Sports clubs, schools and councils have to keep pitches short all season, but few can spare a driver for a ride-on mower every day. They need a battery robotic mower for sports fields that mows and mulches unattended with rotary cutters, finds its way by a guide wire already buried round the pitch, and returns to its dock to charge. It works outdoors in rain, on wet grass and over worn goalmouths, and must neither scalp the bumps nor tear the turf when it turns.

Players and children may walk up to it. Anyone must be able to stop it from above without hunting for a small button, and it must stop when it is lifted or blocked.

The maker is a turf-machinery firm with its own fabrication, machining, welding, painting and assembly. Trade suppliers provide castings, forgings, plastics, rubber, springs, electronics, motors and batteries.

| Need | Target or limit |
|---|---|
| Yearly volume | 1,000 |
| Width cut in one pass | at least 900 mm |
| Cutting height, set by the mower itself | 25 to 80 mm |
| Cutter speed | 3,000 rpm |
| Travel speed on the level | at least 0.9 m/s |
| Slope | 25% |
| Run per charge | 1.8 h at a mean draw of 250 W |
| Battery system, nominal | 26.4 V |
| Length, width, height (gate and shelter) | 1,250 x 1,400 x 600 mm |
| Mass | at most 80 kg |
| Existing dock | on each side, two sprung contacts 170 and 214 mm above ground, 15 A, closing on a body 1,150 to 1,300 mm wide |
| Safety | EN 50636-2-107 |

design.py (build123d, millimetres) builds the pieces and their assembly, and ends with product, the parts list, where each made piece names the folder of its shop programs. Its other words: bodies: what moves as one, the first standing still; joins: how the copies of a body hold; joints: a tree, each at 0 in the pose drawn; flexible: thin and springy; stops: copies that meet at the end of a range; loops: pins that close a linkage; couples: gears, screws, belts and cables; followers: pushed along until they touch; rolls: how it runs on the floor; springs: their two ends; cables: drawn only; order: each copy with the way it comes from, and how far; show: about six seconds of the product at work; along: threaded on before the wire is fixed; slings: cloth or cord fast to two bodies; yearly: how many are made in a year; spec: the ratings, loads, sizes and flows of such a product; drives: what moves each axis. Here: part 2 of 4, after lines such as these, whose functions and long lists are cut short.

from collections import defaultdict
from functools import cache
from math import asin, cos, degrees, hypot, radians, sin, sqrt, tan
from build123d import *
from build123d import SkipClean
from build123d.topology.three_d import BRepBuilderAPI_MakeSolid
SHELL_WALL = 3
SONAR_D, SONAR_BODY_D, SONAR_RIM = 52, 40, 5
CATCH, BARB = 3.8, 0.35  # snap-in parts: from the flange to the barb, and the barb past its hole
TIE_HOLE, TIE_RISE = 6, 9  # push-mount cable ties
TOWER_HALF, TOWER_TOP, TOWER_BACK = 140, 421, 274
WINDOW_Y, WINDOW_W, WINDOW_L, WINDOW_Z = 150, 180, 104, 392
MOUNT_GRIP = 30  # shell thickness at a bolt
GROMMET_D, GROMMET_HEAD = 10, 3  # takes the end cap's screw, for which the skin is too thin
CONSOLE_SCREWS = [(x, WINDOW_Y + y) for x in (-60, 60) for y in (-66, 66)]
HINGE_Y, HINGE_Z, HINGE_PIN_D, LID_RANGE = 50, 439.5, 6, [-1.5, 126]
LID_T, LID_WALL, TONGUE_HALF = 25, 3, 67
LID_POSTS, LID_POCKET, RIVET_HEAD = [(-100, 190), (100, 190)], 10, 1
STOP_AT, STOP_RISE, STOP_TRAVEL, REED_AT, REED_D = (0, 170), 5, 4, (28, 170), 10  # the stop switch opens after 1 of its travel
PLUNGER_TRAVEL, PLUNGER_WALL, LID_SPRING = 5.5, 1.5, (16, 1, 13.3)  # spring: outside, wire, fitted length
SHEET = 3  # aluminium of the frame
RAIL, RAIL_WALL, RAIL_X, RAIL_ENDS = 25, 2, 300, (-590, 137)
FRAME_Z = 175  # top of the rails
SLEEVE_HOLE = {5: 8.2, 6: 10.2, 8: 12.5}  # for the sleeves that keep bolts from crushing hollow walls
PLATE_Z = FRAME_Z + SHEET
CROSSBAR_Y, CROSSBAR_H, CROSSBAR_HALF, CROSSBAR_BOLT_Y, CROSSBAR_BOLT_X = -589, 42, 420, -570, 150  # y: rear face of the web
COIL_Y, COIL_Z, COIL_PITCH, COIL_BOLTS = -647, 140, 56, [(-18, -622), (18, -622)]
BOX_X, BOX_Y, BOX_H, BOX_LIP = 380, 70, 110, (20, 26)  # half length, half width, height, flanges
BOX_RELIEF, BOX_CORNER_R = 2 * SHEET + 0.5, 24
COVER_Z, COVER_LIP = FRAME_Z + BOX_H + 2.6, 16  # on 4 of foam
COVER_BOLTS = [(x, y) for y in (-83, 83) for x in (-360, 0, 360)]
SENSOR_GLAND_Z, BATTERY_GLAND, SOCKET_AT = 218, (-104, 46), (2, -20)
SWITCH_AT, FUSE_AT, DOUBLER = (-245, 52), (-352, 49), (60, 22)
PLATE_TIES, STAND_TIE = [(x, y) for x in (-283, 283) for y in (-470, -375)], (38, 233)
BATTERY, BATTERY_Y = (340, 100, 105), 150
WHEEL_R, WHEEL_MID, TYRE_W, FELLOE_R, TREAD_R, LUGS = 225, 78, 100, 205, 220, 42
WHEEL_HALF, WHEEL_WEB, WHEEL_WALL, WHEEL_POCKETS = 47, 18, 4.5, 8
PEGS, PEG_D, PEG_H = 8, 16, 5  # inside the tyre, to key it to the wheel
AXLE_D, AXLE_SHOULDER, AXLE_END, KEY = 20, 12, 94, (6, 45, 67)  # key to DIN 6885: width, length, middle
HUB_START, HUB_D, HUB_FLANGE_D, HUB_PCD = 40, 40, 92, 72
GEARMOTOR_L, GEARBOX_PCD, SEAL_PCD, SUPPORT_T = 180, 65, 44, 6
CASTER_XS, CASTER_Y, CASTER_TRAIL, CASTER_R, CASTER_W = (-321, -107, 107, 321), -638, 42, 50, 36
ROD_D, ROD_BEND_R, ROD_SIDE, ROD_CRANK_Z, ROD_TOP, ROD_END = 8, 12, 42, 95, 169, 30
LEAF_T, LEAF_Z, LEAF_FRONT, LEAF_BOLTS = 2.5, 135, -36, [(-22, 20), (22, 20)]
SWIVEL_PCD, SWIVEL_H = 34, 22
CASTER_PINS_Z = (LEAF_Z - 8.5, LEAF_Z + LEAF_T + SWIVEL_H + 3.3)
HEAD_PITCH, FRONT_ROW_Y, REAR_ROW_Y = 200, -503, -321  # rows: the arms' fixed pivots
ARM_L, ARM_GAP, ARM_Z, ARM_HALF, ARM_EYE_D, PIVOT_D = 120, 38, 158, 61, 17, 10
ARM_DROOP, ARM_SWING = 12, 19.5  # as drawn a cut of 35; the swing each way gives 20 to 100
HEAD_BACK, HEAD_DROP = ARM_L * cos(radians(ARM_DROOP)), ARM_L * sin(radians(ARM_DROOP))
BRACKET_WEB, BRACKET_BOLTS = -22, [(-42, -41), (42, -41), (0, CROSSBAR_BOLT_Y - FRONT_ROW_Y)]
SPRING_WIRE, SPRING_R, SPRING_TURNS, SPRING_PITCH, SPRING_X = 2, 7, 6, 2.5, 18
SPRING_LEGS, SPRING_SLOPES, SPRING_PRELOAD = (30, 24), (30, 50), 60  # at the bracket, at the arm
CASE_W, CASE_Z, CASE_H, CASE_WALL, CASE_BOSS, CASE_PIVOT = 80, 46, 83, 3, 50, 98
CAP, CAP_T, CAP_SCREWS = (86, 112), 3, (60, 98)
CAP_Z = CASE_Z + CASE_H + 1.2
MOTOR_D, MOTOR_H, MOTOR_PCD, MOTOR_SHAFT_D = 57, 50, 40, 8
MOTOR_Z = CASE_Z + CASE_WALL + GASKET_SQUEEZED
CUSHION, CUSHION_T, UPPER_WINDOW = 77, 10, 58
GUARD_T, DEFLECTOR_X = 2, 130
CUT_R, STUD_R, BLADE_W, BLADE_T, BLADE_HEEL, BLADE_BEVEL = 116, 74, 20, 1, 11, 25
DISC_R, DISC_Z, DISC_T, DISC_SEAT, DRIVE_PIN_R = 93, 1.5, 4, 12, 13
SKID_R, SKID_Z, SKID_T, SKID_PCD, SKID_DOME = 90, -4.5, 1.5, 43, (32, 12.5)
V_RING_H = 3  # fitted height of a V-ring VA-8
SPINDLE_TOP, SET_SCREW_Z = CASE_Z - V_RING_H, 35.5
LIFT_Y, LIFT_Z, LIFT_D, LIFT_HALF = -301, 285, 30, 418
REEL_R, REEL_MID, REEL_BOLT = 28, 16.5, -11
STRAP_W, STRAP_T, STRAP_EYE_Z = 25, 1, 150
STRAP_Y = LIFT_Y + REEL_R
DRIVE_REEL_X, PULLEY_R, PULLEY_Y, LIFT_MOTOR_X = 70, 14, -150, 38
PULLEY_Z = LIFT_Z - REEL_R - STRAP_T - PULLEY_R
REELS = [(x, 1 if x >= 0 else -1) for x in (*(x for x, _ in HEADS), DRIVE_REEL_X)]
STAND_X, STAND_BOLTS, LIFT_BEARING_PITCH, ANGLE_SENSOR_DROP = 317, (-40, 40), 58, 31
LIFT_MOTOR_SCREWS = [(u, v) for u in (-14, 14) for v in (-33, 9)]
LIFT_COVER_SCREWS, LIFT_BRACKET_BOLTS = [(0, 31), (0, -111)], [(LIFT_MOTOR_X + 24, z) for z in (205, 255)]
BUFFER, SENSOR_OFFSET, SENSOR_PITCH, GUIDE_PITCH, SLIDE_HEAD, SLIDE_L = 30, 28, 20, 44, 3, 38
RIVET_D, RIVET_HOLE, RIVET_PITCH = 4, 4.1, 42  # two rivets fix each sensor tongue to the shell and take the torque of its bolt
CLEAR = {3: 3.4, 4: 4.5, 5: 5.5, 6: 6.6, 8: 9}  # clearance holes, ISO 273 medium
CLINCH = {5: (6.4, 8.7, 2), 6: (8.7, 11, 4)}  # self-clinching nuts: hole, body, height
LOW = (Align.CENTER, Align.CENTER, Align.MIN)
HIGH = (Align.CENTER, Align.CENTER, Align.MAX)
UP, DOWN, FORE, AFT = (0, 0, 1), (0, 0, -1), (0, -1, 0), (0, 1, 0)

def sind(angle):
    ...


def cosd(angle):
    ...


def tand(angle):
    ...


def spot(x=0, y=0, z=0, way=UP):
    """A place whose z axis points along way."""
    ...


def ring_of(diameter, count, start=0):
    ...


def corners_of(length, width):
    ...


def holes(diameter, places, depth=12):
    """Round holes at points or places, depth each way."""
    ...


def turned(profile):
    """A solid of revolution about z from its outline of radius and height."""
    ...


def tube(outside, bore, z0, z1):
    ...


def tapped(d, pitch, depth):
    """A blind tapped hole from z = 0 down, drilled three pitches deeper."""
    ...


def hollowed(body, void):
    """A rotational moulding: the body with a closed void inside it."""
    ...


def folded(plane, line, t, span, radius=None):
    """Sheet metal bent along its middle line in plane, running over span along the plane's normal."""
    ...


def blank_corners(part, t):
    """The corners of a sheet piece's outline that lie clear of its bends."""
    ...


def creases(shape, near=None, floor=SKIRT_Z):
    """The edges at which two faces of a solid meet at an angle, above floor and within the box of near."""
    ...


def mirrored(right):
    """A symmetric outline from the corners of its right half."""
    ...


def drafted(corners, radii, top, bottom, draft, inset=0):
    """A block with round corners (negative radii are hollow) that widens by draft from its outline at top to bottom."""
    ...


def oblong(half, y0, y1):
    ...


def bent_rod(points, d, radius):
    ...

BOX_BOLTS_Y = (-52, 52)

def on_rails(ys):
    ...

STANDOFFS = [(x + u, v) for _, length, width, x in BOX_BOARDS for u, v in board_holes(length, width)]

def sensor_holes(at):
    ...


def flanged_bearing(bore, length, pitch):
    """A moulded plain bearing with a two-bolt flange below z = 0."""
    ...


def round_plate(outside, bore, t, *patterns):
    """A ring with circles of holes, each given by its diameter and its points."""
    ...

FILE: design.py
@cache
def make_wheel_washer():
    return round_plate(HUB_FLANGE_D, CLEAR[8], 3, (CLEAR[8], ring_of(HUB_PCD, 4, 45)))


@cache
def wheel_body(inset):
    """The rear wheel as its mould closes round it; with the wall as inset, its void."""
    half = [(HUB_D / 2 + 0.4, 0), (HUB_D / 2 + 1, WHEEL_WEB), (55, WHEEL_WEB), (78, WHEEL_HALF), (FELLOE_R - 0.5, WHEEL_HALF), (FELLOE_R + 0.5, 0)]
    with BuildPart() as pocket:
        add(drafted(mirrored([(15, 101), (33, 177)]), 10, WHEEL_WEB - inset, WHEEL_HALF + 2, 8, -inset * 0.87))
        fillet(pocket.edges().group_by(Axis.Z)[0], 5 + inset)
    with BuildPart() as wheel:
        with BuildSketch(Plane.XZ) as section:
            Polygon(*[*half, *((r, -z) for r, z in half[-2:0:-1])][::-1], align=None)
            fillet([v for v in section.vertices() if abs(v.Y) > 1], 7)
            if inset:
                offset(amount=-inset, kind=Kind.INTERSECTION)
        revolve(axis=Axis.Z)
        with PolarLocations(0, WHEEL_POCKETS, 180 / WHEEL_POCKETS):
            add([pocket.part, pocket.part.mirror(Plane.XY)], mode=Mode.SUBTRACT)
        fillet(creases(wheel.part, floor=-WHEEL_R), 7 - inset)
    return wheel.part


PEG_PLACES = [Rot(0, 0, 360 * (k + 0.25) / PEGS) * spot(FELLOE_R, way=(1, 0, 0)) for k in range(PEGS)]


@cache
def make_rear_wheel():
    with BuildPart() as wheel:
        add(hollowed(wheel_body(0), wheel_body(WHEEL_WALL)))
        holes(SLEEVE_HOLE[8], ring_of(HUB_PCD, 4, 45), WHEEL_HALF)
        holes(PEG_D, PEG_PLACES, 2 * WHEEL_WALL)
    return wheel.part


@cache
def make_rear_tyre():
    half, seat = TYRE_W / 2, FELLOE_R - 0.5
    with BuildPart() as lug:
        with BuildSketch(Plane.YZ.offset(TREAD_R - 2)):
            SlotOverall(31, 19, rotation=90)
        extrude(amount=WHEEL_R - TREAD_R + 1.9, taper=25)
    with BuildPart() as tyre:
        add(turned([(seat, -half), (TREAD_R - 7, -half), (TREAD_R - 1, 10 - half), (TREAD_R, 0), (TREAD_R - 1, half - 10), (TREAD_R - 7, half), (seat, half)]))
        with Locations(*PEG_PLACES):
            add(turned([(0, -PEG_H), (PEG_D / 2 - 1, -PEG_H), (PEG_D / 2, 1 - PEG_H), (PEG_D / 2, 1), (0, 1)]))
        for side in (-1, 1):
            with BuildPart(mode=Mode.PRIVATE) as shoulder:
                with BuildSketch(Plane.XZ):
                    Polygon(*((r, side * z) for r, z in [(TREAD_R - 8, half - 0.5), (TREAD_R - 2, half - 0.5), (TREAD_R + 1.5, half - 8), (TREAD_R - 2, half - 13)]), align=None)
                extrude(amount=8, both=True)
            with PolarLocations(0, LUGS, 90 + (side + 1) * 90 / LUGS):
                add([Pos(0, 0, side * 19) * lug.part, shoulder.part.rotate(Axis.Z, 180 / LUGS)])
    return tyre.part


# ---------------------------------------------------------------- casters


@cache
def make_caster_spring():
    top, front = PLATE_Z + CROSSBAR_H - LEAF_Z + LEAF_T / 2, LEAF_FRONT + LEAF_T / 2
    with BuildPart() as leaf:
        add(folded(Plane.YZ, [(34, top), (front, top), (front, LEAF_T / 2), (25, LEAF_T / 2)], LEAF_T, (-40, 40), 4 * LEAF_T))
        with BuildSketch(Plane.XZ):
            Polygon(*mirrored([(25, -1), (25, 14), (40, top - 14), (40, top + 5)]), align=None)
        extrude(amount=50, both=True, mode=Mode.INTERSECT)
        ends = leaf.edges().filter_by(Axis.Z).group_by(Axis.Y)
        fillet(ends[-2], 20)
        fillet(leaf.edges().filter_by(Axis.Z).group_by(Axis.Y)[-1], 5)
        holes(16, [(0, 0)])
        holes(CLEAR[3], ring_of(SWIVEL_PCD, 4, 45))
        holes(CLEAR[6], [(x, y, top) for x, y in LEAF_BOLTS])
    return leaf.part


def bearing_cup(bearing_d, bearing_w, pcd):
    """A flanged cup that holds a bearing's outer ring against the sheet at z = 0."""
    r, rim = bearing_d / 2, pcd / 2 + 5.5
    with BuildPart() as cup:
        add(turned([(r + 0.5, 0), (rim, 0), (rim, 2.5), (r + 2.6, 2.5), (r + 2.4, bearing_w + 1.2), (r + 1.6, bearing_w + 2), (r - 2.5, bearing_w + 2), (r - 2.5, bearing_w), (r, bearing_w), (r, 0.5)]))
        holes(CLEAR[3], ring_of(pcd, 4, 45))
    return cup.part


@cache
def make_caster_fixture():
    return bearing_cup(22, 7, SWIVEL_PCD)  # bearing 608


@cache
def make_caster_hub():
    r, rim = ROD_D / 2 + 0.1, SWIVEL_PCD / 2 + 5.5
    with BuildPart() as hub:
        add(turned([(r + 1.5, 0), (rim, 0), (rim, 2.5), (r + 4.3, 2.5), (r + 3, SWIVEL_H), (r, SWIVEL_H), (r + 0.1, SWIVEL_H - 8)]))
        with Locations(*ring_of(SWIVEL_PCD, 4, 45)):
            Cone(3.6, 3.4, 9, align=LOW)
        with BuildPart(mode=Mode.PRIVATE) as rib:
            with BuildSketch(Plane.XY.offset(2)):
                with Locations((r + 9, 0)):
                    Rectangle(14, 2)
            extrude(amount=14, taper=1)
            split(bisect_by=Plane((r + 15.5, 0, 2.5), z_dir=(1, 0, 1)), keep=Keep.BOTTOM)
        with PolarLocations(0, 4):
            add(rib.part)
        with Locations(*ring_of(SWIVEL_PCD, 4, 45)):
            Cone(1.1, 1.2, 9, align=LOW, mode=Mode.SUBTRACT)
    return hub.part


ROD_PATH = [(0, 0, ROD_TOP), (0, 0, ROD_CRANK_Z), (-ROD_SIDE, 0, ROD_CRANK_Z), (-ROD_SIDE, CASTER_TRAIL, CASTER_R), (ROD_END, CASTER_TRAIL, CASTER_R)]
# The upright's pins lie parallel to the wheel's axle, where the rod's bending stress is least
ROD_PINS = [*(spot(0, 0, z, (1, 0, 0)) for z in CASTER_PINS_Z), spot(-CASTER_W / 2 - 3.1, CASTER_TRAIL, CASTER_R, AFT)]


@cache
def make_caster_axle():
    with BuildPart() as axle:
        add(bent_rod(ROD_PATH, ROD_D, ROD_BEND_R))
        holes(3, ROD_PINS, ROD_D)
    return axle.part


# ---------------------------------------------------------------- cutting heads

ARM_SHAFT_HALF, ARM_RIB, ARM_BARREL = ARM_HALF + 0.5, 6, 37
SPRING_WRAP = 360 * SPRING_TURNS + sum(SPRING_SLOPES) + ARM_DROOP
SPRING_BACK = SPRING_R + SPRING_WIRE / 2  # from the axis to where a leg bears


@cache
def make_head_bracket():
    """The origin lies on the upper arm's pivot."""
    web, cheek, top, low = BRACKET_WEB - SHEET / 2, ARM_SHAFT_HALF + SHEET / 2, FRAME_Z - ARM_Z - SHEET / 2, -ARM_GAP - 11
    tip, leg_z = BRACKET_BOLTS[2][1] - 12, (SPRING_BACK + BRACKET_WEB * sind(SPRING_SLOPES[0])) / cosd(SPRING_SLOPES[0])
    with BuildPart() as bracket:
        add(folded(Plane.XY, mirrored([(cheek, 11), (cheek, web)]), SHEET, (low, 10)))
        add(folded(Plane.YZ, [(web, 0), (web, top), (tip, top)], SHEET, (-55, 55)))
        with BuildSketch():
            for side in (-1, 1):
                Polygon((side * 12, tip), (side * 55, tip), (side * 55, tip + 30), align=None)
        extrude(amount=top + SHEET, mode=Mode.SUBTRACT)
        fillet(blank_corners(bracket.part, SHEET), 8)
        holes(CLEAR[6], [spot(0, 0, z, (1, 0, 0)) for z in (0, -ARM_GAP)], 2 * cheek)
        holes(CLINCH[6][0], [(x, y, top) for x, y in BRACKET_BOLTS], SHEET)
        holes(6, [spot(x, web, leg_z - 3, AFT) for x in (-SPRING_X, SPRING_X)], SHEET)
    return bracket.part


@cache
def make_head_arm():
    """Along +y from the fixed pivot; upper and lower arm are alike."""
    eye, bore = ARM_EYE_D / 2, PIVOT_D / 2 + 0.15
    front, rear = (SPRING_BACK + ARM_RIB * cosd(SPRING_SLOPES[1])) / sind(SPRING_SLOPES[1]) - 0.1, 48
    with BuildPart() as arm:
        ribs = [(0, y, 2 * ARM_HALF - 5, 2.6, ARM_RIB) for y in (front + 1.3, rear - 1.3)] + [(x, (front + rear) / 2, 2.4, rear - front - 2, ARM_RIB - 0.5) for x in (-40, -14, 14, 40)]
        for x, y, length, width, height in ribs + [(side * (ARM_HALF - 2.6), ARM_L / 2, 4, ARM_L, eye - 1) for side in (-1, 1)]:
            with BuildSketch():
                with Locations((x, y)):
                    Rectangle(length, width)
            extrude(amount=height, taper=1)
        with BuildSketch():
            Polygon(*mirrored([(39, front + 1), (39, 0), (ARM_HALF - 2, 0), (ARM_HALF - 2, ARM_L), (CASE_BOSS + 1, ARM_L), (CASE_BOSS + 1, rear + 10), (CASE_BOSS - 9, rear - 1)]), align=None)
        extrude(amount=1.5)
        mirror(about=Plane.XY)
        for y, inner in ((0, ARM_BARREL), (ARM_L, CASE_BOSS + 0.3)):
            barrel = turned([(0, inner), (bore + 0.8, inner), (eye, inner + 0.4), (eye, ARM_HALF), (0, ARM_HALF)])
            add([spot(0, y, 0, (side, 0, 0)) * barrel for side in (-1, 1)])
            holes(2 * bore, [spot(0, y, 0, (1, 0, 0))], 2 * ARM_HALF)
    return arm.part


ARM_SHAFT_PROFILE = [(PIVOT_D / 2 - 0.5, -ARM_SHAFT_HALF), (PIVOT_D / 2, 0.5 - ARM_SHAFT_HALF), (PIVOT_D / 2, ARM_SHAFT_HALF - 0.5), (PIVOT_D / 2 - 0.5, ARM_SHAFT_HALF)]
ARM_SHAFT_THREAD = (6, 1, 15)


@cache
def make_arm_shaft():
    with BuildPart() as shaft:
        add(turned([(0, -ARM_SHAFT_HALF), *ARM_SHAFT_PROFILE, (0, ARM_SHAFT_HALF)]))
        with Locations(spot(z=ARM_SHAFT_HALF), spot(z=-ARM_SHAFT_HALF, way=DOWN)):
            add(tapped(*ARM_SHAFT_THREAD), mode=Mode.SUBTRACT)
    return shaft.part


COLLAR_L, COLLAR_FLANGE, COLLAR_BORE = ARM_HALF - CASE_BOSS + 0.3, (15, 1.7), 6.2


@cache
def make_pivot_collar():
    with BuildPart() as collar:
        add(tube(PIVOT_D, COLLAR_BORE, 0, COLLAR_L))
        add(tube(COLLAR_FLANGE[0], COLLAR_BORE, COLLAR_L, COLLAR_L + COLLAR_FLANGE[1]))
    return collar.part


@cache
def make_right_torsion_spring():
    """Coiled about z from +x; the leg that goes through the bracket comes in along +y."""
    with BuildPart() as spring:
        with BuildLine() as path:
            coil = Helix(SPRING_PITCH, SPRING_PITCH * SPRING_WRAP / 360, SPRING_R)
        with BuildSketch(Plane(coil @ 0, z_dir=(0, 1, 0))):
            Circle(SPRING_WIRE / 2)
        sweep(path=path.wire(), is_frenet=True)
        for end, length in zip(spring.faces().filter_by(GeomType.PLANE).sort_by(Axis.Z), SPRING_LEGS):
            extrude(end, amount=length)
    return spring.part


@cache
def make_left_torsion_spring():
    with BuildPart() as spring:
        add(make_right_torsion_spring())
        mirror(about=Plane.XY, mode=Mode.REPLACE)
    return spring.part


CASE_PIVOTS = (CASE_PIVOT - CASE_Z, CASE_PIVOT - ARM_GAP - CASE_Z)


def tub(length, width, height, radius, inset=0):
    """A drafted tub on z = 0 that widens upward; with inset, the room inside it."""
    with BuildPart() as body:
        add(drafted(oblong(length / 2, -width / 2, width / 2), radius, inset, height, 1, inset))
        fillet(body.edges().group_by(Axis.Z)[0], 4.5 - inset)
    return body.part


@cache
def make_motor_case():
    with BuildPart() as case:
        add(tub(CASE_W, CASE_W, CASE_H, 12))
        with BuildSketch(Plane.XY.offset(CASE_H)):
            RectangleRounded(*CAP, 10)
        extrude(amount=-CASE_WALL)
        with Locations(*((x, y, CASE_H) for x, y in corners_of(*CAP_SCREWS))):
            Cone(4.3, 4.5, 12, align=HIGH)
            Cone(1.7, 1.82, 12, align=HIGH, mode=Mode.SUBTRACT)
        with Locations(*(spot(side * CASE_BOSS, 0, z, (side, 0, 0)) for side in (-1, 1) for z in CASE_PIVOTS)):
            Cone(6.7, 6.5, 11, align=HIGH)
            Cylinder(3.5, 10, align=HIGH, mode=Mode.SUBTRACT)
        add(tub(CASE_W, CASE_W, CASE_H + 1, 12, CASE_WALL), mode=Mode.SUBTRACT)
        holes(22.2, [(0, 0)])
        holes(CLEAR[4], ring_of(MOTOR_PCD, 4, 45))
    return case.part


@cache
def make_motor_gasket():
    return round_plate(MOTOR_D, 22.5, 1, (CLEAR[4], ring_of(MOTOR_PCD, 4, 45)))


def cushion(window):
    with BuildPart() as foam:
        with BuildSketch():
            RectangleRounded(CUSHION, CUSHION, 10)
            RectangleRounded(*window, 4, mode=Mode.SUBTRACT)
        extrude(amount=CUSHION_T)
    return foam.part


@cache
def make_lower_cushion():
    return cushion((50, 40))


@cache
def make_upper_cushion():
    return cushion((UPPER_WINDOW, UPPER_WINDOW))


@cache
def make_cap_gasket():
    with BuildPart() as gasket:
        with BuildSketch():
            RectangleRounded(*CAP, 10)
            RectangleRounded(CUSHION + 0.5, CUSHION + 0.5, 10, mode=Mode.SUBTRACT)
        extrude(amount=1.5)
        holes(CLEAR[4], corners_of(*CAP_SCREWS))
    return gasket.part


@cache
def make_case_cap():
    with BuildPart() as cap:
        with BuildSketch():
            RectangleRounded(*CAP, 10)
        extrude(amount=CAP_T)
        holes(20.4, [(0, 0)])
        holes(4.8, corners_of(*CAP_SCREWS))
    return cap.part


@cache
def make_head_guard():
    lip = -CASE_W / 2 - 4
    with BuildPart() as guard:
        add(folded(Plane.YZ, [(32, -GUARD_T / 2), (lip, -GUARD_T / 2), (lip, 22)], GUARD_T, (-35, 35)))
        fillet(blank_corners(guard.part, GUARD_T), 6)
        holes(24, [(0, 0)])
        holes(CLEAR[4], ring_of(MOTOR_PCD, 4, 45))
    return guard.part


@cache
def make_deflector():
    x, top, wing, sweep_in = DEFLECTOR_X - GUARD_T / 2, 24 - CASE_Z, 80, 25
    with BuildPart() as deflector:
        add(folded(Plane.XZ, [(-32, -GUARD_T / 2), (38, -GUARD_T / 2), (55, -11), (x, -11), (x, top - 5)], GUARD_T, (-46, 46)))  # joggled under the lower arm
        tip = (x - wing * sind(sweep_in), 56 + wing * cosd(sweep_in))
        add(folded(Plane.XY, [tip, (x, 56), (x, -56), (tip[0], -tip[1])], GUARD_T, (-CASE_Z - 2, top)))
        with BuildSketch():  # leaves two splayed arms
            Polygon((63, -13), (x - 12, -27), (x - 12, 27), (63, 13), align=None)
            for side in (-1, 1):
                Polygon((-33, side * 28), (60, side * 28), (x - 12, side * 46), (-33, side * 46), align=None)
        extrude(amount=-15, mode=Mode.SUBTRACT)
        fillet(blank_corners(deflector.part, GUARD_T), 4)
        holes(24, [(0, 0)])
        holes(CLEAR[4], ring_of(MOTOR_PCD, 4, 45))
    return deflector.part


def strap_bracket(reach):
    """From two of the cap's screws along +y to the strap, which lies at reach."""
    eye, tab, foot = STRAP_EYE_Z - CAP_Z - CAP_T, reach - SHEET / 2, CAP_SCREWS[1] / 2
    with BuildPart() as bracket:
        add(folded(Plane.YZ, [(foot, SHEET / 2), (tab, SHEET / 2), (tab, eye + 9)], SHEET, (-STRAP_W / 2, STRAP_W / 2)))
        with BuildSketch():
            with Locations((0, foot - 2)):
                Rectangle(CAP_SCREWS[0] + 18, 21)
        extrude(amount=SHEET)
        fillet(blank_corners(bracket.part, SHEET), 3)
        holes(4.8, corners_of(*CAP_SCREWS)[2:])
        holes(CLEAR[5], [spot(0, tab, eye, AFT)], SHEET)
    return bracket.part


@cache
def make_long_strap_bracket():
    return strap_bracket(STRAP_Y - FRONT_ROW_Y - HEAD_BACK)


@cache
def make_short_strap_bracket():
    return strap_bracket(REAR_ROW_Y + HEAD_BACK - STRAP_Y - STRAP_T)


SPINDLE_END = SKID_Z + 0.2
SPINDLE_THREAD, SPINDLE_RELIEF = (18, 1.5, 29), (15.6, DISC_SEAT + DISC_T, 3)  # M18 x 1.5 up to that height; groove: diameter, from, width
SPINDLE_PROFILE = [(5.5, SPINDLE_END), (6, SPINDLE_END + 0.5), (6, SKID_Z + 8), (8, SKID_Z + 8), (8, DISC_SEAT - 4), (17, DISC_SEAT - 4), (17, DISC_SEAT), (9, DISC_SEAT),
                   (9, SPINDLE_THREAD[2] - 1), (8, SPINDLE_THREAD[2]), (8, SPINDLE_TOP - 0.5), (7.5, SPINDLE_TOP)]  # the journal takes a bearing 6001
SPINDLE_BORE, SPINDLE_END_THREAD = 18, (6, 1, 12)


@cache
def make_cutter_shaft():
    r, (groove_d, groove_z, groove_w) = MOTOR_SHAFT_D / 2, SPINDLE_RELIEF
    with BuildPart() as shaft:
        add(turned([(0, SPINDLE_END), *SPINDLE_PROFILE, (r + 0.5, SPINDLE_TOP), (r, SPINDLE_TOP - 0.5), (r, SPINDLE_TOP - SPINDLE_BORE), (r - 0.1, SPINDLE_TOP - SPINDLE_BORE),
                    (r - 0.1, SPINDLE_TOP - SPINDLE_BORE - 1), (0, SPINDLE_TOP - SPINDLE_BORE - 1 - (r - 0.1) * tand(31))]))
        add(tube(20, groove_d, groove_z, groove_z + groove_w), mode=Mode.SUBTRACT)
        add(spot(z=SPINDLE_END, way=DOWN) * tapped(*SPINDLE_END_THREAD), mode=Mode.SUBTRACT)
        holes(3, [(DRIVE_PIN_R, 0, DISC_SEAT)], 5)
        holes(4, [spot(0, 6, SET_SCREW_Z, AFT)], 5)
    return shaft.part


@cache
def make_blade_disc():
    with BuildPart() as disc:
        with BuildSketch(Plane.XZ) as section:
            Polygon((9.15, DISC_SEAT), (36, DISC_SEAT), (56, DISC_Z), (DISC_R, DISC_Z), (DISC_R - 1, DISC_Z + DISC_T), (57, DISC_Z + DISC_T), (37, DISC_SEAT + DISC_T), (9.05, DISC_SEAT + DISC_T), align=None)
            fillet(section.vertices().filter_by_position(Axis.X, 30, 60), 8)
        revolve(axis=Axis.Z)
        with Locations(*((x, y, DISC_Z) for x, y in ring_of(2 * STUD_R, 3))):
            Cone(4.15, 4.08, DISC_T, align=LOW, mode=Mode.SUBTRACT)
        with Locations((DRIVE_PIN_R, 0, DISC_SEAT)):
            Cone(1.7, 1.63, DISC_T, align=LOW, mode=Mode.SUBTRACT)
    return disc.part


def blade_blank():
    with BuildPart() as blank:
        with BuildSketch():
            with Locations((-BLADE_HEEL, 0)):
                RectangleRounded(CUT_R - STUD_R + BLADE_HEEL, BLADE_W, 1.5, align=(Align.MIN, Align.CENTER))
        extrude(amount=BLADE_T)
        holes(10.3, [(0, 0)])
    return blank.part


@cache
def make_blade():
    with BuildPart() as blade:
        add(blade_blank())
        for side in (-1, 1):
            split(bisect_by=Plane((0, side * BLADE_W / 2, 0), z_dir=(0, side * sind(BLADE_BEVEL), cosd(BLADE_BEVEL))), keep=Keep.BOTTOM)
    return blade.part


STUD_HEAD, STUD_TIP, STUD_BLANK_D, STUD_SLOT = (6.5, -2.8, -0.2), 11.5, 7.2, (1.6, 1.2)
STUD_PROFILE = [(0, STUD_HEAD[1]), STUD_HEAD[:2], STUD_HEAD[::2], (5, STUD_HEAD[2]), (5, DISC_Z), (STUD_BLANK_D / 2, DISC_Z), (STUD_BLANK_D / 2, STUD_TIP), (0, STUD_TIP)]
STUD_THREAD_Z = DISC_Z + 1.3


@cache
def make_blade_stud():
    with BuildPart() as stud:
        add(turned(STUD_PROFILE))
        with Locations((0, 0, STUD_THREAD_Z)):
            Cylinder(4, STUD_TIP - STUD_THREAD_Z, align=LOW)
        with Locations((0, 0, STUD_HEAD[1])):
            Box(4 * STUD_HEAD[0], *STUD_SLOT, align=LOW, mode=Mode.SUBTRACT)
    return stud.part


@cache
def make_skid_hub():
    return bearing_cup(28, 8, SKID_PCD)  # bearing 6001


@cache
def make_skid_disc():
    return round_plate(2 * SKID_R, 24, SKID_T, (CLEAR[3], ring_of(SKID_PCD, 4, 45)), (2 * STUD_HEAD[0] + 1, ring_of(2 * STUD_R, 2, 45)))  # a stud drops through to free its blade


@cache
def make_skid_dome():
    r, height = SKID_DOME
    with BuildPart() as dome:
        with BuildSketch(Plane.XZ):
            for wall, mode in ((0, Mode.ADD), (2.5, Mode.SUBTRACT)):
                with BuildSketch(mode=mode) as section:
                    with BuildLine():
                        crown = TangentArc((0, height - wall), (r - 0.5 - wall, height - 4.5 - wall * 0.75), tangent=(1, 0))
                        Polyline(crown @ 1, (r - wall, 0), (0, 0), crown @ 0)
                    make_face()
                    fillet(section.vertices().sort_by(Axis.X)[-2], 7 - wall)
        revolve(axis=Axis.Z)
        with Locations(*ring_of(SKID_PCD, 4, 45)):
            Cone(2.9, 3.1, height - 3.5, align=LOW)
            Cylinder(1.15, 7, align=LOW, mode=Mode.SUBTRACT)
    return dome.part


# ---------------------------------------------------------------- height adjustment


@cache
def make_lift_stand():
    """The origin lies on the plate over the rail, under the shaft."""
    leg, top = STAND_X - RAIL_X + SHEET / 2, LIFT_Z - PLATE_Z
    axis = spot(leg, 0, top, (1, 0, 0))
    with BuildPart() as stand:
        add(folded(Plane.XZ, [(-16, SHEET / 2), (leg, SHEET / 2), (leg, top + 27)], SHEET, (-54, 54)))
        with BuildSketch(Plane.YZ):
            Polygon(*mirrored([(54, -1), (54, 25), (36, top + 27)]), align=None)
        extrude(amount=30, both=True, mode=Mode.INTERSECT)
        fillet(blank_corners(stand.part, SHEET), 6)
        holes(CLEAR[6], [(0, y) for y in STAND_BOLTS])
        holes(37.4, [axis])
        holes(CLEAR[5], [axis * Pos(*p) for p in ring_of(LIFT_BEARING_PITCH, 2)])
        holes(3, sensor_holes(axis * Pos(0, -ANGLE_SENSOR_DROP)))
        holes(TIE_HOLE, [axis * Pos(side * STAND_TIE[0], STAND_TIE[1] - LIFT_Z) for side in (-1, 1)])
    return stand.part


@cache
def make_lift_bearing():
    return flanged_bearing(LIFT_D + 0.3, 12, LIFT_BEARING_PITCH)


REEL_BOLTS_X = [x + way * (REEL_BOLT - REEL_MID) for x, way in REELS]


@cache
def make_lift_shaft():
    with BuildPart() as shaft:
        with BuildSketch(Plane.YZ):
            Circle(LIFT_D / 2)
            Circle(LIFT_D / 2 - 2, mode=Mode.SUBTRACT)
        extrude(amount=LIFT_HALF, both=True)
        holes(6.2, [spot(x, way=AFT) for x in REEL_BOLTS_X], LIFT_D)
    return shaft.part


def reel_moulding():
    r, end = LIFT_D / 2 + 0.1, 2 * REEL_MID - 2.5
    with BuildPart() as reel:
        add(turned([(r, 0), (r + 0.2, -20), (r + 2.9, -20), (r + 3.1, 0), (REEL_R + 4, 0), (REEL_R + 4, 2.5), (REEL_R + 0.15, 2.5), (REEL_R - 0.15, end), (REEL_R - 3, end), (REEL_R - 3.3, 2.5),
                    (r + 2.8, 2.5), (r + 2.6, 20), (r + 0.2, 20)]))
    return reel.part


@cache
def make_strap_reel():
    """About z; the strap's screw stands on +y, the cross bolt lies along x."""
    with BuildPart() as reel:
        add(reel_moulding())
        holes(6.2, [spot(0, 0, REEL_BOLT, (1, 0, 0))], REEL_R)
        holes(CLEAR[4], [spot(0, REEL_R, REEL_MID, AFT)], 6)
    return reel.part


RING_BORE, RING_W = LIFT_D + 0.2, 12
STOP_RING_PROFILE = [(22.5, 0), (23, 0.5), (23, RING_W - 0.5), (22.5, RING_W)]
MAGNET_HOLDER_PROFILE = [*STOP_RING_PROFILE, (17.95, RING_W), (17.95, RING_W + 4.5), (17.45, RING_W + 5)]


def set_collar(profile):
    r, top = RING_BORE / 2, profile[-1][1]
    with BuildPart() as ring:
        add(turned([(r, 0.5), (r + 0.5, 0), *profile, (r + 0.5, top), (r, top - 0.5)]))
        holes(6, [spot(0, 20, RING_W / 2, AFT)], 8)
    return ring.part


@cache
def make_stop_ring():
    return set_collar(STOP_RING_PROFILE)


@cache
def make_magnet_holder():
    return set_collar(MAGNET_HOLDER_PROFILE)


PULLEY_START, PULLEY_END, PULLEY_SET_SCREW = LIFT_MOTOR_X + 6 - DRIVE_REEL_X, 14, -20
PULLEY_PROFILE = [(16.5, PULLEY_START), (17, PULLEY_START + 0.5), (17, -PULLEY_END), (PULLEY_R, -PULLEY_END), (PULLEY_R, PULLEY_END - 0.5), (PULLEY_R - 0.5, PULLEY_END)]


@cache
def make_drive_pulley():
    with BuildPart() as pulley:
        add(turned([(4, PULLEY_START + 0.5), (4.5, PULLEY_START), *PULLEY_PROFILE, (4.5, PULLEY_END), (4, PULLEY_END - 0.5)]))
        holes(6, [spot(0, 10, PULLEY_SET_SCREW, AFT)], 10)
        holes(5, [spot(0, -10, 0, AFT)], 10)
    return pulley.part


def band(centre, radius, start, sweep):
    """The section of a strap where it lies on a reel."""
    with BuildSketch() as arc:
        with BuildLine():
            inner, outer = CenterArc(centre, radius, start, sweep), CenterArc(centre, radius + STRAP_T, start, sweep)
            Line(inner @ 0, outer @ 0)
            Line(inner @ 1, outer @ 1)
        make_face()
    return arc.sketch


BLADE_Z = ARM_Z - HEAD_DROP - CASE_PIVOT
STRAP_DROP = LIFT_Z - BLADE_Z - STRAP_EYE_Z


@cache
def make_head_strap():
    with BuildPart() as strap:
        with BuildSketch(Plane.YZ):
            add(band((0, 0), REEL_R, 0, 120))
            with Locations((REEL_R, 0)):
                Rectangle(STRAP_T, STRAP_DROP + 11, align=(Align.MIN, Align.MAX))
        extrude(amount=STRAP_W / 2, both=True)
        holes(CLEAR[4], [(0, 0, REEL_R)], 3)
        holes(CLEAR[5], [spot(0, REEL_R, -STRAP_DROP, AFT)], 3)
    return strap.part


@cache
def make_drive_strap():
    pulley = (PULLEY_Y - LIFT_Y, PULLEY_Z - LIFT_Z)
    with BuildPart() as strap:
        with BuildSketch(Plane.YZ):
            add([band((0, 0), REEL_R, 65, 205), band(pulley, PULLEY_R, -135, 225)])
            with Locations((0, -REEL_R)):
                Rectangle(pulley[0], STRAP_T, align=(Align.MIN, Align.MAX))
        extrude(amount=STRAP_W / 2, both=True)
        holes(CLEAR[4], [(0, 0, REEL_R)], 3)
        holes(CLEAR[5], [(0, pulley[0], pulley[1] - PULLEY_R)], 3)
    return strap.part


@cache
def make_lift_motor_bracket():
    """The origin lies on the motor's face, on its shaft."""
    wall, face = -BOX_Y - PULLEY_Y - SHEET / 2, spot(way=(1, 0, 0))
    low, high = (z - PULLEY_Z for _, z in LIFT_BRACKET_BOLTS)
    with BuildPart() as bracket:
        add(folded(Plane.XY, [(SHEET / 2, 0), (SHEET / 2, wall), (38, wall)], SHEET, (low - 12, high + 12)))
        with BuildSketch(Plane.YZ):
            Polygon(*oblong(28, LIFT_COVER_SCREWS[1][1] - 8, LIFT_COVER_SCREWS[0][1] + 8), align=None)
        extrude(amount=SHEET)
        fillet(blank_corners(bracket.part, SHEET), 5)
        holes(14, [face])
        holes(CLEAR[4], [face * Pos(*p) for p in LIFT_MOTOR_SCREWS])
        holes(3, [face * Pos(*p) for p in LIFT_COVER_SCREWS])
        holes(CLEAR[6], [spot(x - LIFT_MOTOR_X, wall, z - PULLEY_Z, AFT) for x, z in LIFT_BRACKET_BOLTS])
    return bracket.part


LIFT_COVER, LIFT_COVER_MID = (48, 124, 40), (LIFT_COVER_SCREWS[0][1] + LIFT_COVER_SCREWS[1][1]) / 2


@cache
def make_lift_motor_cover():
    pitch = LIFT_COVER_SCREWS[0][1] - LIFT_COVER_SCREWS[1][1]
    with BuildPart() as cover:
        add(tub(*LIFT_COVER, 6))
        with BuildSketch(Plane.XY.offset(LIFT_COVER[2])):
            SlotCenterToCenter(pitch, 14, rotation=90)
        extrude(amount=-2.5)
        add(tub(*LIFT_COVER[:2], LIFT_COVER[2] + 1, 6, 2), mode=Mode.SUBTRACT)
        holes(CLEAR[3], [(x, y, LIFT_COVER[2]) for x, y in ring_of(pitch, 2, 90)])
        holes(8, [(0, -40)])
    return cover.part


# ---------------------------------------------------------------- bought units

PLUG_GRIP = 0.04  # a side, on plastic bodies that are pressed into their holes


def d_shaft(d, z0, z1, flat_from, flat_to):
    """A motor's shaft with a flat on +y."""
    with BuildPart() as shaft:
        with Locations((0, 0, z0)):
            Cylinder(d / 2 - 0.01, z1 - z0, align=LOW)
        chamfer(shaft.edges().filter_by(GeomType.CIRCLE), 0.4)
        with Locations((0, d - 0.5, flat_from)):
            Box(d, d, flat_to - flat_from, align=LOW, mode=Mode.SUBTRACT)
    return shaft.part


@cache
def make_traction_gearmotor():
    with BuildPart() as motor:
        add(turned([(12.55, 0), (24.5, 0), (25, -0.5), (25, -SHEET), (40.5, -SHEET), (40.5, -88), (38, -90), (38, -98), (36, -98), (36, 4 - GEARMOTOR_L), (33, -GEARMOTOR_L), (0, -GEARMOTOR_L), (0, -30.1), (12.55, -30.1)]))
        holes(5, [(x, y, -SHEET) for x, y in ring_of(GEARBOX_PCD, 4, 45)])
    return motor.part


@cache
def make_traction_output_shaft():
    r = AXLE_D / 2 - 0.01
    with BuildPart() as shaft:
        add(turned([(0, -30), (12.5, -30), (12.5, AXLE_SHOULDER), (r, AXLE_SHOULDER), (r, AXLE_END - 1), (r - 1, AXLE_END), (4, AXLE_END), (4, AXLE_END - 19), (0, AXLE_END - 19)]))
        with BuildSketch(Plane.YZ.offset(AXLE_D / 2 - 3.5)):
            with Locations((0, KEY[2])):
                SlotOverall(KEY[1], KEY[0], rotation=90)
        extrude(amount=KEY[0], mode=Mode.SUBTRACT)
    return shaft.part


@cache
def make_wheel_key():
    with BuildPart() as key:
        with BuildSketch(Plane.YZ):
            SlotOverall(KEY[1], KEY[0], rotation=90)
        extrude(amount=KEY[0])
    return key.part

@cache
def make_shaft_seal():
    return turned([(12.5, 4), (14, 0), (17.5, 0), (17.5, SUPPORT_T), (12.5, SUPPORT_T)])


@cache
def make_cutting_motor():
    pilot = CASE_Z - MOTOR_Z
    with BuildPart() as motor:
        add(turned([(4.03, pilot), (11, pilot), (11, 0), (MOTOR_D / 2, 0), (MOTOR_D / 2, MOTOR_H - 1), (MOTOR_D / 2 - 1, MOTOR_H), (0, MOTOR_H), (0, 40.1), (4.03, 40.1)]))
        holes(4, ring_of(MOTOR_PCD, 4, 45), 8)
    return motor.part


@cache
def make_cutting_motor_rotor():
    end = SPINDLE_TOP - SPINDLE_BORE - MOTOR_Z  # it bottoms in the cutter shaft, which sets the V-ring's height
    return d_shaft(MOTOR_SHAFT_D, end, 40, end + 4, SPINDLE_TOP - 2 - MOTOR_Z)  # the flat stops short, so that a slack set screw still holds the disc up


@cache
def make_v_ring():
    lip = V_RING_H + 0.4  # the motor's face presses it back; free it stands 0.3 higher still
    return turned([(3.75, 0), (6, 0), (6, 1.5), (5, 1.8), (6.2, lip), (5.2, lip), (3.75, 2.4)])


@cache
def make_lift_gearmotor():
    with BuildPart() as motor:
        with BuildSketch():
            with Locations((0, -11)):
                RectangleRounded(40, 58, 4)
        extrude(amount=-34)
        with Locations(spot(0, -40, -17, FORE)):
            Cylinder(15.5, 57, align=LOW)
        holes(8.06, [(0, 0)], 20.1)
        holes(4, LIFT_MOTOR_SCREWS, 8)
    return motor.part


@cache
def make_lift_output_shaft():
    return d_shaft(8, -20, 24, 5, 24)


@cache
def make_caster_wheel():
    half = CASTER_W / 2 - 1
    side = [(11, half), (16, half), (18, half - 5), (33, half - 5), (35, half), (38, half)]
    return turned([*side, *((r, -z) for r, z in side[::-1])])


@cache
def make_caster_tyre():
    with BuildPart() as tyre:
        add(tube(2 * CASTER_R, 76, -CASTER_W / 2, CASTER_W / 2))
        fillet(tyre.edges().filter_by(GeomType.CIRCLE).group_by(SortBy.RADIUS)[-1], 7)
    return tyre.part


@cache
def make_caster_wheel_bearing():
    half = CASTER_W / 2
    side = [(ROD_D / 2 + 0.03, half), (6.5, half), (6.5, half - 1.5), (10.96, half - 1.5)]
    return turned([*side, *((r, -z) for r, z in side[::-1])])


@cache
def make_battery():
    with BuildPart() as battery:
        Box(*BATTERY, align=LOW)
        fillet(battery.edges(), 5)
        with Locations((BATTERY_GLAND[0], -32, BATTERY[2])):  # two-pole socket
            Cylinder(11, 10, align=LOW)
    return battery.part


@cache
def make_battery_plug():
    return turned([(0, 10), (11, 10), (11, 1), (14, 1), (14, 14), (10, 16), (8, 22), (0, 22)])


def barbed(hole, body, barb=BARB):
    """The outline of a snap-in barrel below its flange at z = 0, from the foot of its barb up."""
    return [(body / 2 - 0.2, -CATCH - 3), (hole / 2 + barb, -CATCH), (body / 2, -CATCH), (body / 2, 0)]


@cache
def make_sonar():
    r, body = SONAR_D / 2, SONAR_BODY_D / 2 + PLUG_GRIP
    return turned([(0, -26), (body - 1, -26), *barbed(SONAR_BODY_D, 2 * body, 0.6), (r, 0), (r, SONAR_RIM - 2), (r - 2, SONAR_RIM), (r - 9, SONAR_RIM), (r - 10, SONAR_RIM - 2), (9, -5), (7, -5), (7, -2), (0, -2)])


@cache
def make_console():
    keys = [*((x, y) for x in (46, 60, 74) for y in (-26, -12, 2)), (60, 16), (-66, -30), (-60, -12), (-49, -2), (-71, -2), (-60, 8), (-50, 28), (-70, 28)]
    with BuildPart() as console:
        with BuildSketch():
            RectangleRounded(WINDOW_W + 18, WINDOW_L + 16, 12)
        extrude(amount=-36)
        with BuildSketch():
            with Locations(*((x, y - WINDOW_Y) for x, y in CONSOLE_SCREWS)):
                RectangleRounded(24, 18, 5)
        extrude(amount=-4)
        holes(CLEAR[5], [(x, y - WINDOW_Y) for x, y in CONSOLE_SCREWS])
        with BuildSketch():
            RectangleRounded(74, 78, 8)
            with Locations((0, -8)):
                Rectangle(62, 42, mode=Mode.SUBTRACT)
            with Locations(*keys):
                Circle(5.5)
        extrude(amount=1.2)
    return console.part


@cache
def make_wire_coil():
    with BuildPart() as coil:
        with BuildSketch():
            SlotCenterToCenter(COIL_PITCH, 16)
        extrude(amount=4)
        with BuildSketch():
            RectangleRounded(42, 40, 6)
        extrude(amount=24)
        holes(CLEAR[5], ring_of(COIL_PITCH, 2))
    return coil.part


@cache
def make_hall_sensor():
    with BuildPart() as sensor:
        with BuildSketch():
            RectangleRounded(30, 12, 2)
        extrude(amount=9)
        holes(CLEAR[3], ring_of(SENSOR_PITCH, 2))
    return sensor.part


@cache
def make_lift_angle_encoder():
    return make_hall_sensor()


@cache
def make_ring_magnet():
    return tube(46, 36, 0, 5)


@cache
def make_lid_reed_switch():
    return turned([(0, -24), (4.5, -24), *barbed(REED_D, REED_D - 0.1), (6.5, 0), (6.5, 0.8), (0, 0.8)])


@cache
def make_lid_magnet():
    return turned([(0, -12), (4.5, -12), *barbed(REED_D, REED_D - 0.1), (6.5, 0), (6.5, 0.8), (0, 0.8)])


@cache
def make_screw_grommet():
    return turned([(2.25, -14), (4.5, -14), *barbed(GROMMET_D, GROMMET_D - 0.1), (7, 0), (7, GROMMET_HEAD), (2.25, GROMMET_HEAD)])


@cache
def make_stop_switch():
    return turned([(0, -38), (6, -38), (6, 0), (8, 0), (8, 1), (3.05, 1), (3.05, -6), (4.05, -6), (4.05, -8 - STOP_TRAVEL), (0, -8 - STOP_TRAVEL)])


@cache
def make_stop_switch_plunger():
    return turned([(0, -8), (4, -8), (4, -6), (3, -6), (3, STOP_RISE - 1), (1.5, STOP_RISE), (0, STOP_RISE)])


@cache
def make_cable_tie():
    with BuildPart() as tie:
        add(turned([(0, -7.5), (2.4, -7.5), *barbed(TIE_HOLE, TIE_HOLE - 0.1), (4.5, 0), (4.5, 1), (2.5, 2.8), (0, 2.8)]))
        Box(1.5, 2 * TIE_HOLE, 8, align=HIGH, mode=Mode.SUBTRACT)
        add(spot(z=TIE_RISE, way=AFT) * tube(14.4, 12, -2.3, 2.3))  # the strap is drawn slack
    return tie.part


@cache
def make_main_fuse_holder():
    return turned([(0, -40), (7, -40), (7, -11), (8, -11), (8, 0), (11, 0), (11, 3), (9.5, 3), (9, 17), (0, 17)])


def hexagon(across_flats, z0, z1, bore=0):
    with BuildPart() as nut:
        with BuildSketch(Plane.XY.offset(z0)):
            RegularPolygon(across_flats / 2, 6, major_radius=False)
        extrude(amount=z1 - z0)
        r, edge = across_flats / 2 - 0.05, across_flats * 0.06
        add(turned([(bore / 2, z0), (r, z0), (r * 1.2, z0 + edge), (r * 1.2, z1 - edge), (r, z1), (bore / 2, z1)]), mode=Mode.INTERSECT)
    return nut.part


def gland(d, across_flats, bore):
    r = across_flats / 2
    with BuildPart() as body:
        add(turned([(bore / 2, -8), (d / 2, -8), (d / 2, 0), (r - 1, 0), (r - 1, 19), (r - 2, 23), (r - 4, 25), (bore / 2, 25)]))
        add([hexagon(across_flats, 0, 4, bore), hexagon(across_flats, 7, 17, bore)])
    return body.part


@cache
def make_main_switch():
    with BuildPart() as switch:
        Box(32, 22, 20, align=HIGH)
        add(turned([(0, 0), (6, 0), (6, 11), (2, 11), (3, 26), (0, 27)]))
    return switch.part


@cache
def make_switch_sealing_cap():
    with BuildPart() as cap:
        add(hexagon(17, 0, 5, 12))
        add(turned([(6.05, 5), (8, 5), (7.5, 11), (5, 14), (4.5, 26), (0, 27), (0, 25), (3.3, 24.5), (3.3, 12), (6.05, 9)]))
    return cap.part


@cache
def make_harness_socket():
    return turned([(0, -11), (16, -11), (16, 0), (21, 0), (21, 3), (15, 3), (15, 16), (0, 16)])


@cache
def make_harness_plug():
    return turned([(0, 16), (15, 16), (15, 4), (20, 4), (20, 20), (16, 22), (14, 32), (8, 36), (0, 36)])


@cache
def make_shaft_end_plug():
    return turned([(0, 3), (13, 3), (LIFT_D / 2, 1.5), (LIFT_D / 2, 0), (LIFT_D / 2 - 2 + PLUG_GRIP, 0), (LIFT_D / 2 - 2 + PLUG_GRIP, -11), (11, -12), (11, 0), (0, 0)])


@cache
def make_buffer_plate():
    return turned([(4, 0), (BUFFER / 2 - 0.3, 0), (BUFFER / 2 - 0.3, 2), (6.2, 2), (6.2, 9), (0, 9), (0, 8), (4, 8)])


@cache
def make_buffer_rubber():
    half = [(0, 9), (6.2, 9), (6.2, 2), (BUFFER / 2, 2), (BUFFER / 2, 5), (10, 12)]
    return turned([*half, *((r, BUFFER - z) for r, z in half[::-1])])


@cache
def make_lid_bush():
    return turned([(3.03, -6), (3.7, -6), (4 + PLUG_GRIP, -5.4), (4 + PLUG_GRIP, 0), (6, 0), (6, 1), (3.03, 1)])


@cache
def make_lid_spring():
    return tube(LID_SPRING[0], LID_SPRING[0] - 2 * LID_SPRING[1], 0, LID_SPRING[2])


# ---------------------------------------------------------------- standard parts

FLATS = {5: 8, 6: 10, 8: 13}


def screw(d, length, head, socket=None, point=0.5):
    """A shank below z = 0 and a round head of that outline, with a hexagon socket (across flats) or a cross recess."""
    top = head[-1][1]
    with BuildPart() as body:
        add(turned([(0, -length), (max(d / 2 - point, d / 10), -length), (d / 2, point - length), (d / 2, 0), *head, (0, top)]))
        with BuildSketch(Plane.XY.offset(top)):
            if socket:
                RegularPolygon(socket / 2, 6, major_radius=False)
            else:
                Rectangle(d * 0.9, d / 5)
                Rectangle(d / 5, d * 0.9)
        extrude(amount=-0.55 * (top or d), mode=Mode.SUBTRACT)
    return body.part


def hex_bolt(d, length):
    with BuildPart() as bolt:
        add(hexagon(FLATS[d], 0, {5: 3.5, 6: 4, 8: 5.3}[d]))
        add(turned([(0, -length), (d / 2 - 0.6, -length), (d / 2, 0.6 - length), (d / 2, 0), (0, 0)]))
    return bolt.part


def button_screw(d, length):
    r, height = {4: 3.8, 5: 4.75, 6: 5.25}[d], 0.55 * d
    return screw(d, length, [(r, 0), (r, 0.15 * height), (0.9 * r, 0.4 * height), (0.7 * r, 0.75 * height), (0.48 * r, height)], {4: 2.5, 5: 3, 6: 4}[d])


def pan_screw(d, length, point=0.4):
    r, height = 0.94 * d, 0.82 * d
    return screw(d, length, [(r, 0), (r, 0.55 * height), (0.65 * r, height)], point=point)


def set_screw(d, length):
    return screw(d, length, [(d / 2 - 0.4, 0)], d / 2)


def lock_nut(d):
    steel, height = {5: (4.7, 6.2), 6: (5.2, 7), 8: (6.8, 9.2)}[d]
    with BuildPart() as nut:
        add(hexagon(FLATS[d], 0, steel, d))
        add(turned([(d / 2, steel), (FLATS[d] * 0.47, steel), (FLATS[d] * 0.4, height), (d / 2, height)]))
    return nut.part


def clinch_nut(d):
    shank, body, height = CLINCH[d]
    return turned([(d / 2, -0.9), (shank / 2, -0.9), (shank / 2, 0), (body / 2, 0), (body / 2, height), (d / 2, height)])


def pin(d, length):
    return turned([(0, 0), (d / 2 - 0.2, 0), (d / 2, 0.3), (d / 2, length - 0.3), (d / 2 - 0.2, length), (0, length)])


@cache
def make_bolt_m5x16():
    return hex_bolt(5, 16)


@cache
def make_bolt_m5x35():
    return hex_bolt(5, 35)


@cache
def make_bolt_m6x16():
    return hex_bolt(6, 16)


@cache
def make_bolt_m6x20():
    return hex_bolt(6, 20)


@cache
def make_bolt_m6x40():
    return hex_bolt(6, 40)


@cache
def make_bolt_m6x50():
    return hex_bolt(6, 50)


@cache
def make_bolt_m8x10():
    return hex_bolt(8, 10)


@cache
def make_bolt_m8x20():
    return hex_bolt(8, 20)


@cache
def make_bolt_m8x40():
    return hex_bolt(8, 40)


@cache
def make_bolt_m8x50():
    return hex_bolt(8, 50)


@cache
def make_screw_m4x8():
    return button_screw(4, 8)


@cache
def make_screw_m4x12():
    return button_screw(4, 12)


@cache
def make_screw_m4x20():
    return button_screw(4, 20)


@cache
def make_screw_m5x8():
    return button_screw(5, 8)


@cache
def make_screw_m5x12():
    return button_screw(5, 12)


@cache
def make_screw_m6x10():
    return button_screw(6, 10)


@cache
def make_screw_m3x6():
    return pan_screw(3, 6)


@cache
def make_screw_m3x12():
    return pan_screw(3, 12)


@cache
def make_screw_m5x20():
    return screw(5, 20, [(4.25, 0), (4.25, 4.5), (3.85, 5)], 4)


@cache
def make_tapping_screw_2_9x9_5():
    return pan_screw(2.9, 9.5, 2.3)


@cache
def make_tapping_screw_2_9x16():
    return pan_screw(2.9, 16, 2.3)


@cache
def make_tapping_screw_4_2x16():
    return pan_screw(4.2, 16, 3.4)


@cache
def make_tapping_screw_5_5x32():
    return pan_screw(5.5, 32, 4.4)


@cache
def make_set_screw_m4x4():
    return set_screw(4, 4)


@cache
def make_set_screw_m6x8():
    return set_screw(6, 8)


@cache
def make_lock_nut_m5():
    return lock_nut(5)


@cache
def make_lock_nut_m6():
    return lock_nut(6)


@cache
def make_lock_nut_m8():
    return lock_nut(8)


@cache
def make_nut_m4():
    return hexagon(7, 0, 3.2, 4)


@cache
def make_thin_nut_m8():
    return hexagon(13, 0, 4, 8)


@cache
def make_clinch_nut_m5():
    return clinch_nut(5)


@cache
def make_clinch_nut_m6():
    return clinch_nut(6)


@cache
def make_washer_m8():
    return tube(16, 8.4, 0, 1.6)


@cache
def make_clinch_stud_m6():
    return pin(6, 16)


@cache
def make_pivot_insert():
    return tube(7, 6, -10, 0)


@cache
def make_magnet():
    return pin(10, 3)


@cache
def make_board_standoff():
    return turned([(0, 0), (2.1, 0), (2.1, 12), (1.5, 12), (1.5, 7), (0, 7)])


@cache
def make_caster_pin():
    return pin(3.1, 12)  # over its three raised grooves


@cache
def make_drive_pin():
    return pin(3.1, 8)  # over its three raised grooves


@cache
def make_switch_nut():
    return hexagon(14, 0, 2.5, 12)


@cache
def make_battery_gland():
    return gland(20, 24, 9)


@cache
def make_sealing_washer_m5():
    return tube(10, 5.7, 0, 1)


@cache
def make_sealing_washer_m6():
    return tube(11, 6.7, 0, 1)


@cache
def make_rivet_nut_m4():
    return turned([(2, -10), (3, -10), (3, 0), (4.5, 0), (4.5, RIVET_HEAD), (2.35, RIVET_HEAD), (2.35, -5.5), (2, -5.5)])


@cache
def make_skid_bearing_inner_ring():
    return tube(17.1, 12, 0, 8)


@cache
def make_skid_bearing_outer_ring():
    return tube(28, 17.2, 0, 8)


@cache
def make_swivel_bearing_inner_ring():
    return tube(12.5, 8, 0, 7)


@cache
def make_swivel_bearing_outer_ring():
    return tube(22, 12.6, 0, 7)


@cache
def make_contact_sleeve():
    return tube(8, 5.3, -24, 0)


@cache
def make_gland_m16():
    return gland(16, 19, 3.6)


@cache
def make_gland_m20():
    return gland(20, 24, 9)


@cache
def make_gland_nut_m16():
    return hexagon(22, 0, 5, 16)


@cache
def make_gland_nut_m20():
    return hexagon(26, 0, 5, 20)


@cache
def make_socket_nut():
    return hexagon(38, 0, 6, 32)


@cache
def make_spindle_nut():
    return hexagon(27, 0, 9, 18)


@cache
def make_spindle_washer():
    return tube(34, 19, 0, 3)


@cache
def make_bearing_washer():
    return tube(16, 6.4, 0, 1.6)


@cache
def make_shell_washer():
    return tube(28, 8.4, 0, 2)


@cache
def make_shell_sleeve():
    return tube(12, 8.4, 0, MOUNT_GRIP)


@cache
def make_wheel_sleeve():
    return tube(12, 8.4, 0, 2 * WHEEL_WEB)


@cache
def make_rail_sleeve():
    return tube(10, 6.4, 0, RAIL - RAIL_WALL)


@cache
def make_wall_sleeve():
    return tube(8, 5.3, WINDOW_Z - TOWER_TOP, 0)


@cache
def make_large_washer_m5():
    return tube(15, 5.3, 0, 1.2)


@cache
def make_spring_post():
    return tube(6, 4.3, 0, PLUNGER_TRAVEL + PLUNGER_WALL)


@cache
def make_pin_clip():
    return turned([(3, 1), (5, 0), (7.6, 0), (7.6, 0.3), (5, 0.3), (3, 1.3)])


@cache
def make_rivet_nut_m5():
    return turned([(2.5, -11), (3.5, -11), (3.5, 0), (5, 0), (5, 1), (2.5, 1)])


@cache
def make_blind_rivet():
    r, back = RIVET_D / 2, -1 - SHELL_WALL  # as set, in one with the stub of its mandrel
    return turned([(0, 1.7), (r, 1.7), (4.2, 0.6), (4.2, 0), (r, 0), (r, back), (r + 0.9, back), (r + 0.9, back - r), (r, back - 2 * r), (r - 0.5, back - 5.6), (0, back - 5.6)])


@cache
def make_hinge_pin():
    return pin(HINGE_PIN_D, 2 * TONGUE_HALF + 12)


# ---------------------------------------------------------------- where each copy lies, in the order of assembly

PLACES, BODIES, JOINS, ORDER = defaultdict(list), defaultdict(list, frame=[]), [], []
JOINTS, LOOPS, COUPLES, SPRINGS, SLINGS, DRIVES, WHEELS, FOLLOWERS, STOPS = ([] for _ in range(9))
OVER = Rot(180, 0, 0)


def point(at, *local):
    return [round(v, 3) for v in (at * Pos(*local or (0, 0, 0))).position]


def pointing(at, local=UP):
    return [round(v, 5) + 0 for v in (at * Pos(*local)).position - at.position]


def copy_of(piece, at, body="frame"):
    PLACES[piece].append(at)
    name = f"{piece}-{len(PLACES[piece])}"
    BODIES[body].append(name)
    return name


def fit(steps, piece, *places, body="frame", way=None, travel=60, path=None, join=None):
    """Puts copies in, each from along its own z unless a way or a path is given; returns the last one's name."""
    batches = defaultdict(list)
    for at in places:
        name = copy_of(piece, at, body)
        batches[tuple(way or pointing(at))].append(name)
        if join:
            JOINS.append([name, *join])
    steps += [{"put": names, **({"path": path} if path else {"from": list(w), "travel": travel})} for w, names in batches.items()]
    return name


def fit_unit(steps, parts, way, travel=60, path=None):
    """Puts the parts of one bought unit in together."""
    names = [copy_of(*part) for part in parts]
    steps.append({"put": names, **({"path": path} if path else {"from": list(way), "travel": travel})})
    return names


def fit_group(steps, name, aside, way, travel=100):
    steps += [{"group": name, "steps": aside}, {"put": ["@" + name], "from": list(way), "travel": travel}]


def lay(steps, piece, at, how="wound"):
    steps.append({"put": [copy_of(piece, at)], "in_place": how})
    return steps[-1]["put"][0]


def bolt_through(steps, d, length, grip, *places):
    fit(steps, f"Bolt M{d}x{length}", *places, travel=length + 10)
    fit(steps, f"Lock nut M{d}", *(at * Pos(0, 0, -grip) * OVER for at in places), travel=length - grip + 3)


def hinge(name, on, moves, at, axis, **more):
    JOINTS.append({"name": name, "type": "hinge", "on": on, "moves": moves, "at": list(at), "axis": list(axis), **more})


def on(at, points, z=0):
    return [at * Pos(x, y, z) for x, y in points]


GROUND = Location()
ACROSS = (1, 0, 0)
SIDES = {"left": 1, "right": -1}
COVER_TOP = COVER_Z + SHEET


def build_box(steps):
    box = fit(steps, "Electrical box", Pos(0, 0, FRAME_Z))
    corners = [Plane((u * (BOX_X - BOX_RELIEF), v * (BOX_Y - BOX_RELIEF), FRAME_Z + BOX_H - SHEET / 2), (u, 0, 0), (0, 0, u * v)) for u, v in corners_of(2, 2)]
    fit(steps, "Box corner", *(corner.location for corner in corners), way=UP, join=(box, "weld"))
    fit(steps, "Box doubler", *on(GROUND, on_rails(BOX_BOLTS_Y), PLATE_Z), travel=BOX_H, join=(box, "weld"))
    fit(steps, "Clinch nut M6", *(spot(x, y, FRAME_Z + BOX_H - SHEET, DOWN) for x, y in COVER_BOLTS), join=(box, "press"))
    fit(steps, "Clinch stud M6", *(spot(x, SHEET - BOX_Y, z, FORE) for x, z in LIFT_BRACKET_BOLTS), way=AFT, join=(box, "press"))
    fit(steps, "Board standoff", *on(GROUND, STANDOFFS, FRAME_Z), way=DOWN, join=(box, "press"))
    switch = spot(*SWITCH_AT, FRAME_Z, DOWN)
    fit(steps, "Main switch", switch * Pos(0, 0, -SHEET), way=UP, travel=BOX_H + 30)
    fit(steps, "Switch sealing cap", switch)
    fit(steps, "Main fuse holder", spot(*FUSE_AT, FRAME_Z, DOWN))
    fit(steps, "Gland nut M16", Pos(*FUSE_AT, PLATE_Z), travel=BOX_H)
